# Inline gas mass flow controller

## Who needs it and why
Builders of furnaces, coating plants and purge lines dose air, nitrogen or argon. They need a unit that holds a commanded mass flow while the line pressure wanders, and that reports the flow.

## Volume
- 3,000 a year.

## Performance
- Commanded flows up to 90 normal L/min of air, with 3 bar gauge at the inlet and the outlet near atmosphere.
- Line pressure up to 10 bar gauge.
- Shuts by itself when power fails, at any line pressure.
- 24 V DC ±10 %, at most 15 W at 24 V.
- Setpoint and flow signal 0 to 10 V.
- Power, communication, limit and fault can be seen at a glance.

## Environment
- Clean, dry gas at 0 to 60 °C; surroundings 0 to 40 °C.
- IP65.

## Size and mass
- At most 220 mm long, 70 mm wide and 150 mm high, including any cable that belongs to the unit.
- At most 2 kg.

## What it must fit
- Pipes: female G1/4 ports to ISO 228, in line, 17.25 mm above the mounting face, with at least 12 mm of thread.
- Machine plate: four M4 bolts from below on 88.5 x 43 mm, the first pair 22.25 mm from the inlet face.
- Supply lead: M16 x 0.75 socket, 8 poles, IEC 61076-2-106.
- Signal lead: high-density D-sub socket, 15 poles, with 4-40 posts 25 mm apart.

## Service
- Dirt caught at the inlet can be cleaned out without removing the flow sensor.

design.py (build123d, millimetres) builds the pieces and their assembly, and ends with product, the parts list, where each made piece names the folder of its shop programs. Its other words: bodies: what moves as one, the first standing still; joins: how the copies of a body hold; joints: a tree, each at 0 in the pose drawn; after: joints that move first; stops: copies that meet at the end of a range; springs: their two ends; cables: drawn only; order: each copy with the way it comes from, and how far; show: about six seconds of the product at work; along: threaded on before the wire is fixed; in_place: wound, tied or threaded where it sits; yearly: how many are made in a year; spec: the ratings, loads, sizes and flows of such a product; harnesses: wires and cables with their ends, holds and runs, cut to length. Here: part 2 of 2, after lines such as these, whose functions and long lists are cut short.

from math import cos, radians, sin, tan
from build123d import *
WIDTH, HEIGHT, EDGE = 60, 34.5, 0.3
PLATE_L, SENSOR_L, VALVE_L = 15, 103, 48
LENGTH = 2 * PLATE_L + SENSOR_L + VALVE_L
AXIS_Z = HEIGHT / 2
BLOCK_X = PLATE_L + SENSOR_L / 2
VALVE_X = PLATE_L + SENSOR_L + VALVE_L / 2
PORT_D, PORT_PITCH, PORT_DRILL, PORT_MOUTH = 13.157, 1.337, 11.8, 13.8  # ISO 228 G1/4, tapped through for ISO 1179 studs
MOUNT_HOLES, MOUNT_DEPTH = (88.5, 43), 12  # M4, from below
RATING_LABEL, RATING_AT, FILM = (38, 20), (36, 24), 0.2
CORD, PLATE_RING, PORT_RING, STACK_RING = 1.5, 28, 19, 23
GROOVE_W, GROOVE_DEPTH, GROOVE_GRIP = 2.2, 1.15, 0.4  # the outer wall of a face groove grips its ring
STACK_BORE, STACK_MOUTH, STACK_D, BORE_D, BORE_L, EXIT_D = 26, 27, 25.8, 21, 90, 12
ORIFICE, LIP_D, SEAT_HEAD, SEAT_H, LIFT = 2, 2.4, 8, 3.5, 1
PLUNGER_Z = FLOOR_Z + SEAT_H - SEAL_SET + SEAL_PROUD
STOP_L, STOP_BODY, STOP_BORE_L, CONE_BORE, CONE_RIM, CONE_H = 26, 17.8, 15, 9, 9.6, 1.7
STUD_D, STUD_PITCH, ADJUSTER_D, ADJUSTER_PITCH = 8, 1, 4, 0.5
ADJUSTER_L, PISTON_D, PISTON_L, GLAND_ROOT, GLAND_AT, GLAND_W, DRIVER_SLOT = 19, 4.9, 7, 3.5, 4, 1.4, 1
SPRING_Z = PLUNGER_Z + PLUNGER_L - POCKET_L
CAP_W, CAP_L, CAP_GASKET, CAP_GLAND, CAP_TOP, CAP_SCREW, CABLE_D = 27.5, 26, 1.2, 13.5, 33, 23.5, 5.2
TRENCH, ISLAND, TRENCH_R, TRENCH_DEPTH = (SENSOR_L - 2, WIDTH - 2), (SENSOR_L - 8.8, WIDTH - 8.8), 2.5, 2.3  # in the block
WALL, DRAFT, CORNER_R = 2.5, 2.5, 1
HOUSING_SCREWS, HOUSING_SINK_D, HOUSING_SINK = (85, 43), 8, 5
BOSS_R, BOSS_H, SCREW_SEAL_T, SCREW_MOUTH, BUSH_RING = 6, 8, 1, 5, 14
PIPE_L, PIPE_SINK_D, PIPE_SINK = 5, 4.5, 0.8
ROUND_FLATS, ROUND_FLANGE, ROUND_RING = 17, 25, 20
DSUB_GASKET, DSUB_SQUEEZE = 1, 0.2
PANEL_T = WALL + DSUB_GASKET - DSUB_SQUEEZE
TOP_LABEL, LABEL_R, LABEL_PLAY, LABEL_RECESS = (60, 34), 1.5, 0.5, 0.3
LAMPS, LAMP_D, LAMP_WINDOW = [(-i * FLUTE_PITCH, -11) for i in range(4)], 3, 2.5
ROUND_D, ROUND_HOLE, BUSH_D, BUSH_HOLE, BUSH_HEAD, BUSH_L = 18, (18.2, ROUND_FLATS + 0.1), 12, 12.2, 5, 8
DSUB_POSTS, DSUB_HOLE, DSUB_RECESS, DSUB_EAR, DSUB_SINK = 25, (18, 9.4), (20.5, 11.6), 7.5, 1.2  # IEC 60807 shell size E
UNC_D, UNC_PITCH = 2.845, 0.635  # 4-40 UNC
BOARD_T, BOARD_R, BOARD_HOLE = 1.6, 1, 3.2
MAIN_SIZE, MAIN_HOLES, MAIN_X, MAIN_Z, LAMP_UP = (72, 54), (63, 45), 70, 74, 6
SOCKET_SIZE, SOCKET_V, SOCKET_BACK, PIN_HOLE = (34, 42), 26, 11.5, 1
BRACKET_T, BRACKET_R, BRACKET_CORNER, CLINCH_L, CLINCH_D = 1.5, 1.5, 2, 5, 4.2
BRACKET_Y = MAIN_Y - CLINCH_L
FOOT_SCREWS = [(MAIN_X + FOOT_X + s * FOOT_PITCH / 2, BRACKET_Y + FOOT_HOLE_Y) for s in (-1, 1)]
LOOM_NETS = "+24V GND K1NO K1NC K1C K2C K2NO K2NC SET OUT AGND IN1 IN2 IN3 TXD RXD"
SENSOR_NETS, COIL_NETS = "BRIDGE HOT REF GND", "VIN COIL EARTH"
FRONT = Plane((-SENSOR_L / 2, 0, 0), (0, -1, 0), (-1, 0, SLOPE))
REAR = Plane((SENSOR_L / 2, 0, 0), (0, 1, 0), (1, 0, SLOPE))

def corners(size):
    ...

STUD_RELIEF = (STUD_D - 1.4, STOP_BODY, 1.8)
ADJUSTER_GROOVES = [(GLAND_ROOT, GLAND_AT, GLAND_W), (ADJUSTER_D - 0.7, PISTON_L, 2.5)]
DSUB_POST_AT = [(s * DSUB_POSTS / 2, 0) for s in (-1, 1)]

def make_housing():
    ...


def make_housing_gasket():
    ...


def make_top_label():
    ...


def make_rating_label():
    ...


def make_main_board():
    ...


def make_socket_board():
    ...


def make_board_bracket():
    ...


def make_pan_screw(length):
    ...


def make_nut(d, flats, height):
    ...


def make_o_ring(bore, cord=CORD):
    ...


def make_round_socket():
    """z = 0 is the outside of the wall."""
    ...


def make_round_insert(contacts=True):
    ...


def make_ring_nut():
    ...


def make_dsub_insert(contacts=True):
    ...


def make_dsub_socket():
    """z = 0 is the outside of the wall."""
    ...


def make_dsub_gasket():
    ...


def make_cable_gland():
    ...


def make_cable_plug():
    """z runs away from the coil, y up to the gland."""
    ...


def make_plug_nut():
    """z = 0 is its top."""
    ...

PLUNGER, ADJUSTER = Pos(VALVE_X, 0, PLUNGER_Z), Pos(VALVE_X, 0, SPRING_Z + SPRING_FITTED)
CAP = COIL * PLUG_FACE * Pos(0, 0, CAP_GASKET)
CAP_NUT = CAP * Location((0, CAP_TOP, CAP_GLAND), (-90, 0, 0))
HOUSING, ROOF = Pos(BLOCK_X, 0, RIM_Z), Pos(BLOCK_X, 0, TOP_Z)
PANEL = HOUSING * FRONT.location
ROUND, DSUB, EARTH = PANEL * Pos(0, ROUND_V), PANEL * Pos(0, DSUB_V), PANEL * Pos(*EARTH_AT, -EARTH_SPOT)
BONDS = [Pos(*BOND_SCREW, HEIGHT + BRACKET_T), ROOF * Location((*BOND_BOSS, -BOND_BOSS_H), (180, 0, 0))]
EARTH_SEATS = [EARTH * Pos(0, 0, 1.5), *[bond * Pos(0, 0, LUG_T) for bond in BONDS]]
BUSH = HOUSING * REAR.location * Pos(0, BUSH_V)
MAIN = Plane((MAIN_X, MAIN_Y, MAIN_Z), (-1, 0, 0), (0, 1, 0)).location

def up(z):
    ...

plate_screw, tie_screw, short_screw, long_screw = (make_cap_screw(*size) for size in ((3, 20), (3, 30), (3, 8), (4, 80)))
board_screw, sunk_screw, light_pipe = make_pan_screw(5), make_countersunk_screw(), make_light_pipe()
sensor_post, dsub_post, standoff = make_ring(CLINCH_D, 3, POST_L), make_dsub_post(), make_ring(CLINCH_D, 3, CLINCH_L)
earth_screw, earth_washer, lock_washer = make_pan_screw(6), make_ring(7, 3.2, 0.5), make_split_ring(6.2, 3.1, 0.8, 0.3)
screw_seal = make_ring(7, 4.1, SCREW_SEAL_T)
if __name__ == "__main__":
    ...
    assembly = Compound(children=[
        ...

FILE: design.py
        CAP * make_cable_plug(),  # Cable plug-1
        CAP_NUT * make_plug_nut(),  # Plug gland nut-1
        CAP * up(CAP_SCREW) * make_pan_screw(30),  # Plug screw-1
        Pos(MAIN_X, BRACKET_Y, HEIGHT) * make_board_bracket(),  # Board bracket-1
        *[Pos(*p, HEIGHT + BRACKET_T) * short_screw for p in FOOT_SCREWS],  # Flange screw
        *[MAIN * Pos(*p, -CLINCH_L) * standoff for p in corners(MAIN_HOLES)],  # Board standoff
        MAIN * make_main_board(),  # Main board-1
        *[MAIN * Pos(*p, BOARD_T) * board_screw for p in corners(MAIN_HOLES)],  # Board screw
        HOUSING * up(-TRENCH_DEPTH) * make_housing_gasket(),  # Housing gasket-1
        HOUSING * make_housing(),  # Housing-1
        *[ROOF * Pos(*p, -HOUSING_SINK) * screw_seal for p in corners(HOUSING_SCREWS)],  # Screw seal
        *[ROOF * Pos(*p, SCREW_SEAL_T - HOUSING_SINK) * long_screw for p in corners(HOUSING_SCREWS)],  # Housing screw
        *[ROOF * Pos(*p, -LABEL_RECESS - PIPE_L) * light_pipe for p in LAMPS],  # Light pipe
        ROOF * up(-LABEL_RECESS) * make_top_label(),  # Top label-1
        Location((RATING_AT[0], -WIDTH / 2, RATING_AT[1]), (90, 0, 0)) * make_rating_label(),  # Rating label-1
        ROUND * make_round_socket(),  # Round socket-1
        ROUND * make_round_insert(),  # Round socket insert-1
        ROUND * up(-WALL - GROOVE_DEPTH / 2) * make_o_ring(ROUND_RING),  # Socket O-ring-1
        ROUND * Rot(0, 0, -15) * make_ring_nut(),  # Socket ring nut-1
        DSUB * make_dsub_socket(),  # D-sub socket-1
        DSUB * make_dsub_insert(),  # D-sub insert-1
        DSUB * up(-PANEL_T - DSUB_SQUEEZE / 2) * make_dsub_gasket(),  # D-sub gasket-1
        *[DSUB * Pos(*p, -DSUB_SINK) * dsub_post for p in DSUB_POST_AT],  # D-sub post
        PANEL * Location((0, SOCKET_V, -SOCKET_BACK), (0, 180, 0)) * make_socket_board(),  # Socket board-1
        *[EARTH * up(z) * earth_washer for z in (0, 0.5, 1)],  # Earth washer
        *[seat * lock_washer for seat in EARTH_SEATS],  # Earth lock washer
        *[seat * up(0.8) * earth_screw for seat in EARTH_SEATS],  # Earth screw
        BUSH * make_cable_gland(),  # Cable gland-1
        BUSH * up(GROOVE_DEPTH / 2) * make_o_ring(BUSH_RING),  # Gland O-ring-1
        BUSH * up(-WALL - 5) * Rot(0, 0, 30) * make_nut(BUSH_D, 17, 5),  # Gland locknut-1
    ])


def copies(name, first, last):
    return [f"{name}-{i}" for i in range(first, last + 1)]


def put(names, way, travel):
    return {"put": [names] if isinstance(names, str) else names, "from": list(way), "travel": travel}


def thread(male, d, pitch, start, end, at=(0, 0)):
    return {"male": male, "d": d, "pitch": pitch, "from": [*at, start], "to": [*at, end]}


def wires(nets, colours, amps):
    return [[net, f"main.{n}", f"far.{n}", f"AWG26 {colour} PTFE", amps.get(net, 0.02)]
            for n, (net, colour) in enumerate(zip(nets.split(), colours.split()), 1)]


def unit(name, material, finish, grams, *threads):
    return {"bought": name, "material": material, "finish": finish, "grams": grams, "threads": list(threads)}


ABOVE, BELOW, UPSTREAM, DOWNSTREAM, NEAR, FAR = (0, 0, 1), (0, 0, -1), (-1, 0, 0), (1, 0, 0), (0, -1, 0), (0, 1, 0)
ANODISED, YELLOW_ZINC = "#1d2a33 anodised aluminium", "#c9b878 zinc steel"
MADE = {
    "Sensor block": ("aluminium 6061-T6", ANODISED),
    "Valve block": ("aluminium 6061-T6", ANODISED),
    "End plate": ("aluminium 6061-T6", ANODISED, thread(False, PORT_D, PORT_PITCH, PLATE_L, 0)),
    "Spacer ring": ("stainless steel 304", "stainless steel"),
    "Channel element": ("stainless steel 303", "stainless steel"),
    "Perforated disc": ("stainless steel 304", "stainless steel"),
    "Sensor carrier": ("PEEK", "#b8a98a plastic"),
    "Sensor potting": ("cast epoxy", "black plastic"),
    "Sensor flange": ("steel DC01", "zinc steel"),
    "Valve seat": ("stainless steel 303", "stainless steel"),
    "Plunger": ("stainless steel 430", "stainless steel"),
    "Seat seal": ("rubber FKM", "black rubber"),
    "Guide ring": ("PTFE", "white plastic"),
    "Stop washer": ("stainless steel 304", "stainless steel"),
    "Return spring": ("stainless steel 304", "stainless steel"),
    "Guide tube": ("stainless steel 304L", "stainless steel"),
    "Core stop": ("stainless steel 430", "stainless steel", thread(True, STUD_D, STUD_PITCH, STOP_L, STOP_BODY + STUD_RELIEF[2]),
                  thread(False, ADJUSTER_D, ADJUSTER_PITCH, STOP_L, STOP_BORE_L + 1)),
    "Adjuster": ("stainless steel 303", "stainless steel", thread(True, ADJUSTER_D, ADJUSTER_PITCH, ADJUSTER_L, PISTON_L + ADJUSTER_GROOVES[1][2])),
    "Tube retainer": ("steel DC01", YELLOW_ZINC),
    "Yoke": ("steel DC01", "zinc steel"),
    "Bobbin": ("bakelite", "black plastic"),  # phenolic: bears the soldering and the hot resin
    "Winding": ("copper winding", "copper"),
    "Coil terminal": ("brass C260", "tin"),
    "Coil casing": ("cast epoxy", "#1c2226 plastic"),
    "Housing": ("aluminium A380", "#c6cad2 paint"),
    "Housing gasket": ("foam", "black rubber"),  # closed-cell EPDM
    "Top label": ("polyester film", "#5f97c8 plastic"),
    "Rating label": ("polyester film", "#f2efe6 plastic"),
    "Board bracket": ("aluminium 5052-H32", "aluminium"),
    "Main board": ("FR4", "green"),
    "Sensor board": ("FR4", "green"),
    "Socket board": ("FR4", "green"),
}
ROUND_UNIT, DSUB_UNIT = "circular socket M16, 8 poles, rear mount, board pins", "D-sub socket, high density, 15 poles, sealed, board pins"
PLUG_UNIT = "valve cable plug EN 175301-803 form A, 2 poles and earth"
PIECES = {
    **{name: {"folder": name.lower().replace(" ", "_"), "material": material, "finish": finish, "threads": threads}
       for name, (material, finish, *threads) in MADE.items()},
    "Plate O-ring": {"bought": f"ORING {PLATE_RING}x{CORD}", "material": "rubber FKM"},
    "Port O-ring": {"bought": f"ORING {PORT_RING}x{CORD}", "material": "rubber FKM"},
    "Stack O-ring": {"bought": f"ORING {STACK_RING}x{CORD}", "material": "rubber FKM"},
    "Adjuster O-ring": {"bought": f"ORING {GLAND_ROOT}x1", "material": "rubber FKM"},
    "Gland O-ring": {"bought": f"ORING {BUSH_RING}x{CORD}", "material": "rubber NBR"},
    "Socket O-ring": {"bought": f"ORING {ROUND_RING}x{CORD}", "material": "rubber NBR"},
    "Plate screw": {"bought": "ISO4762 M3x20", "finish": YELLOW_ZINC},
    "Block screw": {"bought": "ISO4762 M3x30"},
    "Flange screw": {"bought": "ISO4762 M3x8"},
    "Housing screw": {"bought": "ISO4762 M4x80", "finish": YELLOW_ZINC},
    "Screw seal": unit("bonded sealing washer M4, 4.1 x 7 x 1", "zinc steel", "zinc steel", 0.1),
    "Retainer screw": {"bought": "ISO10642 M3x8"},
    "Board screw": {"bought": "ISO7045 M3x5"},
    "Plug screw": {"bought": "ISO7045 M3x30"},
    "Earth screw": {"bought": "ISO7045 M3x6"},
    "Earth washer": {"bought": "ISO7089 M3", "finish": "brass"},
    "Earth lock washer": unit("spring lock washer M3, DIN 127 B, 3.1 x 6.2 x 0.8", "zinc steel", "zinc steel", 0.1),
    "Coil washer": {"bought": "ISO7089 M8"},
    "Coil spring washer": {"bought": "DIN137 M8"},
    "Coil nut": {"bought": "ISO4035 M8x1"},  # 3 Nm at most: the guide tube carries its pull
    "Coil insert": {"bought": "INSERT M3x6"},
    "Board standoff": {"bought": "STANDOFF M3x5"},
    "Sensor standoff": {"bought": "STANDOFF M3x6"},
    "Wave washer": unit("stainless wave spring washer 25.6 x 21.4 x 0.3, 40 N", "stainless spring steel 301", "stainless steel", 0.4),
    "Filter mesh": unit(f"woven wire mesh filter disc {STACK_D}, 250 micron", "stainless steel 316", "stainless steel", 0.6),
    "Temperature film": unit("platinum film temperature sensor 1200 ohm on alumina", "alumina", "white", 0.1),
    "Hot film": unit("platinum hot-film flow sensor 45 ohm 0.6 W on alumina", "alumina", "white", 0.1),
    "Light pipe": unit("flat-head light pipe 3 x 5", "PC", "clear", 0.05),
    "Round socket": unit(ROUND_UNIT, "brass", "nickel", 8, thread(True, ROUND_D, 0.75, 3.5, -WALL), thread(False, 16, 0.75, 3.5, 0)),
    "Round socket insert": unit(ROUND_UNIT, "PBT-GF30", "black plastic", 3),
    "Socket ring nut": unit("slotted ring nut M18 x 0.75", "brass", "nickel", 2, thread(False, ROUND_D, 0.75, 0, 3)),
    "D-sub socket": unit(DSUB_UNIT, "steel", "nickel", 6, *[thread(False, UNC_D, UNC_PITCH, -PANEL_T, -PANEL_T - 4, p) for p in DSUB_POST_AT]),
    "D-sub insert": unit(DSUB_UNIT, "PBT-GF30", "black plastic", 3),
    "D-sub gasket": unit("flat panel gasket for D-sub shell E, 1 thick", "rubber NBR", "black rubber", 0.3),
    "D-sub post": unit("D-sub jack post 4-40 UNC, 5 + 6", "brass", "nickel", 0.8,
                       thread(True, UNC_D, UNC_PITCH, 0, -6), thread(False, UNC_D, UNC_PITCH, 5, 0.5)),
    "Cable gland": unit("flat-head cable gland M12 x 1.5, cable 5 to 6.5 mm", "PA6", "black plastic", 3, thread(True, BUSH_D, 1.5, 0, -BUSH_L)),
    "Gland locknut": unit("polyamide locknut M12 x 1.5", "PA6", "black plastic", 1, thread(False, BUSH_D, 1.5, 0, 5)),
    "Cable plug": unit(PLUG_UNIT, "PA6", "#1f2a30 plastic", 18),
    "Plug gland nut": unit(PLUG_UNIT, "PA6", "#1f2a30 plastic", 4),
    "Plug gasket": unit("flat gasket for valve plug form A, 1.5 thick", "rubber NBR", "black rubber", 1),
}
PIECES["Guide ring"]["flexible"] = PIECES["Wave washer"]["flexible"] = True
LOOM_AMPS = {"+24V": 0.55, "GND": 0.55, **{net: 1 for net in LOOM_NETS.split() if net.startswith("K")}}
COIL_CORES = list(zip(COIL_NETS.split(), ("brown", "blue", "green-yellow"), (0.42, 0.42, 0)))

product = {
    "name": "Gas mass flow controller",
    "yearly": 3000,
    "pieces": PIECES,
    "bodies": {"frame": [], "plunger": ["Plunger-1", "Seat seal-1", "Stop washer-1", *copies("Guide ring", 1, 2)]},  # the washer only lies on the plunger
    "joins": [
        ["Valve seat-1", "Valve block-1", "press"],  # wet with anaerobic sealant
        ["Core stop-1", "Guide tube-1", "weld"],  # a flush laser seam all round, without filler
        ["Adjuster-1", "Core stop-1", "glue"],  # locking lacquer, once the preload is set
        ["Seat seal-1", "Plunger-1", "snap"],
        *[[ring, "Plunger-1", "snap"] for ring in copies("Guide ring", 1, 2)],
        *[["Sensor potting-1", f"{name}-1", "glue"] for name in ("Sensor carrier", "Temperature film", "Hot film")],
        *[[f"{name}-1", "Sensor board-1", "solder"] for name in ("Temperature film", "Hot film")],
        *[[f"{name}-1", "Socket board-1", "solder"] for name in ("Round socket insert", "D-sub insert")],
        *[[blade, "Winding-1", "solder"] for blade in copies("Coil terminal", 1, 2)],
        ["Coil terminal-3", "Yoke-1", "solder"],
        ["Winding-1", "Bobbin-1", "linked"],
        *[["Coil casing-1", name, "overmould"] for name in
          ("Yoke-1", "Bobbin-1", "Winding-1", "Coil terminal-1", "Coil terminal-2", "Coil terminal-3", "Coil insert-1")],  # epoxy cast round them, with yoke and bobbin on one core pin
        *[[standoff, "Board bracket-1", "press"] for standoff in copies("Board standoff", 1, 4)],  # self-clinching
        *[[standoff, "Sensor flange-1", "press"] for standoff in copies("Sensor standoff", 1, 2)],
        *[[pipe, "Housing-1", "glue"] for pipe in copies("Light pipe", 1, 4)],  # bedded in clear sealant
        ["Top label-1", "Housing-1", "glue"],
        ["Rating label-1", "Sensor block-1", "glue"],
    ],
    "joints": [{"name": "valve", "type": "slide", "on": "frame", "moves": "plunger", "at": [VALVE_X, 0, PLUNGER_Z], "axis": ABOVE, "range": [0, LIFT]}],
    "stops": [{"joint": "valve", "at": 0, "between": ["Seat seal-1", "Valve seat-1"]},
              {"joint": "valve", "at": LIFT, "between": ["Stop washer-1", "Core stop-1"]}],
    "springs": [{"copy": "Return spring-1", "from": ["plunger", [VALVE_X, 0, SPRING_Z]], "to": ["frame", list(ADJUSTER.position)]}],
    "order": [
        {"put": ["Sensor block-1"]},
        {"group": "flange", "steps": [{"put": ["Sensor flange-1"]}, put(copies("Sensor standoff", 1, 2), BELOW, 10)]},
        {"group": "sensor", "steps": [
            {"put": ["Sensor carrier-1"]}, put(["Temperature film-1", "Hot film-1"], ABOVE, 25),
            {"put": ["Sensor potting-1"], "in_place": "poured"},
            *[put(name, ABOVE, 15) for name in ("@flange", "Sensor board-1", copies("Board screw", 1, 2))]]},
        put("Port O-ring-1", ABOVE, 10), put("@sensor", ABOVE, 30), put(copies("Flange screw", 1, 4), ABOVE, 20),
        {"group": "channels", "steps": [{"put": ["Channel element-1"]}, put("Stack O-ring-1", UPSTREAM, 10)]},
        *[put(name, UPSTREAM, 35) for name in ("Filter mesh-2", "Spacer ring-3", "Perforated disc-1", "@channels", "Spacer ring-2", "Filter mesh-1",
                                               "Spacer ring-1", "Wave washer-1", "Plate O-ring-1", "End plate-1", copies("Plate screw", 1, 4))],
        {"group": "valve body", "steps": [{"put": ["Valve block-1"]}, put("Valve seat-1", ABOVE, 20), put("Port O-ring-3", UPSTREAM, 10)]},
        *[put(name, DOWNSTREAM, 60) for name in ("@valve body", copies("Block screw", 1, 4), "Plate O-ring-2", "End plate-2", copies("Plate screw", 5, 8))],
        {"group": "adjuster", "steps": [{"put": ["Adjuster-1"]}, put("Adjuster O-ring-1", BELOW, 10)]},
        {"group": "plunger", "steps": [{"put": ["Plunger-1"]}, put("Seat seal-1", BELOW, 10), put("Guide ring-1", BELOW, 10), put("Guide ring-2", ABOVE, 10)]},
        {"group": "tube", "steps": [
            {"put": ["Guide tube-1"]}, put("Core stop-1", ABOVE, 10),
            *[put(name, BELOW, 55) for name in ("@adjuster", "Return spring-1", "Stop washer-1", "@plunger")]]},
        *[put(name, ABOVE, 60) for name in ("Port O-ring-2", "@tube", "Tube retainer-1", copies("Retainer screw", 1, 4))],
        {"group": "spool", "steps": [
            {"put": ["Bobbin-1"]}, {"put": ["Winding-1"], "in_place": "wound"}, put(copies("Coil terminal", 1, 2), DOWNSTREAM, 10)]},
        {"group": "coil", "steps": [
            {"put": ["Yoke-1"]}, put("Coil terminal-3", DOWNSTREAM, 10), put("@spool", NEAR, 35),
            put("Coil insert-1", DOWNSTREAM, 25), {"put": ["Coil casing-1"], "in_place": "poured"}]},
        *[put(name, ABOVE, 55) for name in ("@coil", "Coil washer-1", "Coil spring washer-1", "Coil nut-1")],
        {"group": "bracket", "steps": [{"put": ["Board bracket-1"]}, put(copies("Board standoff", 1, 4), NEAR, 10)]},
        put("@bracket", ABOVE, 60), *[put(name, ABOVE, 12) for name in (copies("Flange screw", 5, 6), "Earth lock washer-2", "Earth screw-2")],
        {"put": ["Main board-1"], "path": [[0, 3, 0], [0, 0, 60]]}, put(copies("Board screw", 3, 6), FAR, 20),
        {"group": "sockets", "steps": [
            {"put": ["Socket board-1"]}, put(["Round socket-1", "Round socket insert-1"], FRONT.z_dir, 10),
            put(["D-sub socket-1", "D-sub insert-1"], FRONT.z_dir, 10), put(["Socket O-ring-1", "D-sub gasket-1"], FRONT.z_dir, 10)]},
        {"group": "gland", "steps": [{"put": ["Cable gland-1"]}, put("Gland O-ring-1", -REAR.z_dir, 12)]},
        {"group": "housing", "steps": [
            {"put": ["Housing-1"]}, put(copies("Light pipe", 1, 4), ABOVE, 10), put("Top label-1", ABOVE, 10),
            {"put": ["@sockets"], "path": [list(FRONT.z_dir * -10), [0, 0, -60]]},
            *[put(name, FRONT.z_dir, 12) for name in ("Socket ring nut-1", copies("D-sub post", 1, 2), *copies("Earth washer", 1, 3), "Earth lock washer-1", "Earth screw-1")],
            put("Earth lock washer-3", BELOW, 75), put("Earth screw-3", BELOW, 75),
            put("@gland", REAR.z_dir, 15), {"put": ["Gland locknut-1"], "path": [list(REAR.z_dir * -10), [0, 0, -75]]}]},
        *[put(name, ABOVE, 90) for name in ("Housing gasket-1", "@housing", copies("Screw seal", 1, 4), copies("Housing screw", 1, 4))],
        *[put(name, DOWNSTREAM, 35) for name in ("Plug gasket-1", ["Cable plug-1", "Plug gland nut-1"], "Plug screw-1")],
        put("Rating label-1", NEAR, 10),
    ],
    "harnesses": [
        {"name": "Sensor lead", "after": "Board screw-6",
         "ends": {"main": {"board": "Main board-1", "ref": "J2"}, "far": {"board": "Sensor board-1", "ref": "J1"}},
         "runs": [["main", 40, [101, 2, 73], [102, 4, 64], "far"]],
         "wires": wires(SENSOR_NETS, "red white blue black", {"BRIDGE": 0.1, "GND": 0.1})},
        {"name": "Socket loom", "after": "Housing gasket-1",
         "ends": {"main": {"board": "Main board-1", "ref": "J1"}, "far": {"board": "Socket board-1", "ref": "J3"}},
         "runs": [["main", 140, [59, 12, 54], [64, 18, 70], [63, 13, 90], [55, 2, 90], [54, 0, 70], "far"]],
         "wires": wires(LOOM_NETS, "red black" + " grey" * 6 + " white yellow brown" + " blue" * 3 + " green orange", LOOM_AMPS)},
        {"name": "Coil cable", "after": "Housing gasket-1",
         "ends": {"plug": {"on": "Cable plug-1", "drawn": "Plug gland nut-1", "by": "screw", "at": list((CAP_NUT * up(-2.5)).position), "out": ABOVE},
                  "cores": {"by": "strip", "at": list((BUSH * up(-BUSH_L - 6)).position), "along": list(-REAR.z_dir)},
                  "main": {"board": "Main board-1", "ref": "J3", "fitted_in_place": True}},
         "holds": {"gland": {"by": "Cable gland-1", "at": list(BUSH.position), "along": list(REAR.z_dir)}},
         "runs": [{"via": ["plug", 113, [180, 0, 115], [172, 0, 127], [157, 0, 132], [144, 0, 126], [137, 0, 113], [131, 0, 99], "gland"], "dressed": True},
                  ["gland", 14, "cores"],
                  ["cores", 150, [82, 0, 98], [74, 14, 92], [90, 19, 76], [82, 17, 56], [93, 10, 54], [94, 4, 62], "main"]],
         "cables": [{"kind": "3x0.34 cable", "d": CABLE_D, "from": "plug", "to": "cores",
                     "cores": [[net, str(n), str(n), colour, amps] for n, (net, colour, amps) in enumerate(COIL_CORES, 1)]}],
         "wires": [[net, f"cores.{n}", f"main.{n}", f"0.34 mm2 {colour}", amps] for n, (net, colour, amps) in enumerate(COIL_CORES, 1)]},
        {"name": "Earth lead", "after": "Housing gasket-1",  # housing to block and bracket, and so to the board and the coil's yoke
         "ends": {end: {"on": screw, "by": "ring M3", "at": list(bond.position), "out": DOWNSTREAM, "row": axis}
                  for end, screw, bond, axis in zip(("block", "roof"), copies("Earth screw", 2, 3), BONDS, (ABOVE, BELOW))},
         "runs": [["block", 150, [64, 20, 41], [66, 22, 50], [50, 21, 58], [42, 19, 80], [62, 19, 101], "roof"]],
         "wires": [["EARTH", "block.1", "roof.1", "0.75 mm2 green-yellow"]]},
    ],
    "spec": {
        "size": [194, WIDTH, None], "grams": 1800, "volts": 24, "watts": 12.5, "ip": 65, "bar": 10, "range_c": [-10, 70],  # of the gas; the surroundings to 45 C
        "meets": ["air", "N2", "Ar"],
        "wetted": [*copies("End plate", 1, 2), *copies("Spacer ring", 1, 3), *copies("Guide ring", 1, 2), *copies("Filter mesh", 1, 2),
                   *copies("Plate O-ring", 1, 2), *copies("Port O-ring", 1, 3), *[f"{name}-1" for name in (
                       "Sensor block", "Valve block", "Channel element", "Perforated disc", "Stack O-ring", "Wave washer", "Sensor carrier", "Sensor potting",
                       "Temperature film", "Hot film", "Valve seat", "Seat seal", "Plunger", "Stop washer", "Return spring", "Guide tube",
                       "Core stop", "Adjuster", "Adjuster O-ring")]],
        "mates": [["End plate-1", "G1/4", [0, 0, AXIS_Z], UPSTREAM], ["End plate-2", "G1/4", [LENGTH, 0, AXIS_Z], DOWNSTREAM],
                  ["Sensor block-1", "M4", [BLOCK_X - MOUNT_HOLES[0] / 2, MOUNT_HOLES[1] / 2, 0], BELOW],
                  ["Round socket-1", "M16 x 0.75 socket, 8 poles"], ["D-sub socket-1", "D-sub HD 15 socket"]],
        "flows": [{"of": "air", "bar": 10, "in": [2, 0, AXIS_Z], "out": [LENGTH - 2, 0, AXIS_Z],
                   "open": {"valve": LIFT}, "shut": {"valve": 0}, "bore": ORIFICE}],
        "loads": [{"in": name, "bar": 10} for name in ("Sensor block-1", "Valve block-1", "Guide tube-1")],
        "work": [{"drive": "valve", "by": "motor", "out": "valve", "travel": LIFT, "rated": 10}],  # a solenoid: hot at 21.6 V, about 10 N from shut to the stop
    },
    "show": [{"light": True, "seconds": 1}, {"move": {"valve": LIFT}, "seconds": 2},
             {"move": {"valve": LIFT / 2}, "seconds": 1.5}, {"move": {"valve": 0}, "seconds": 1.5}],
}
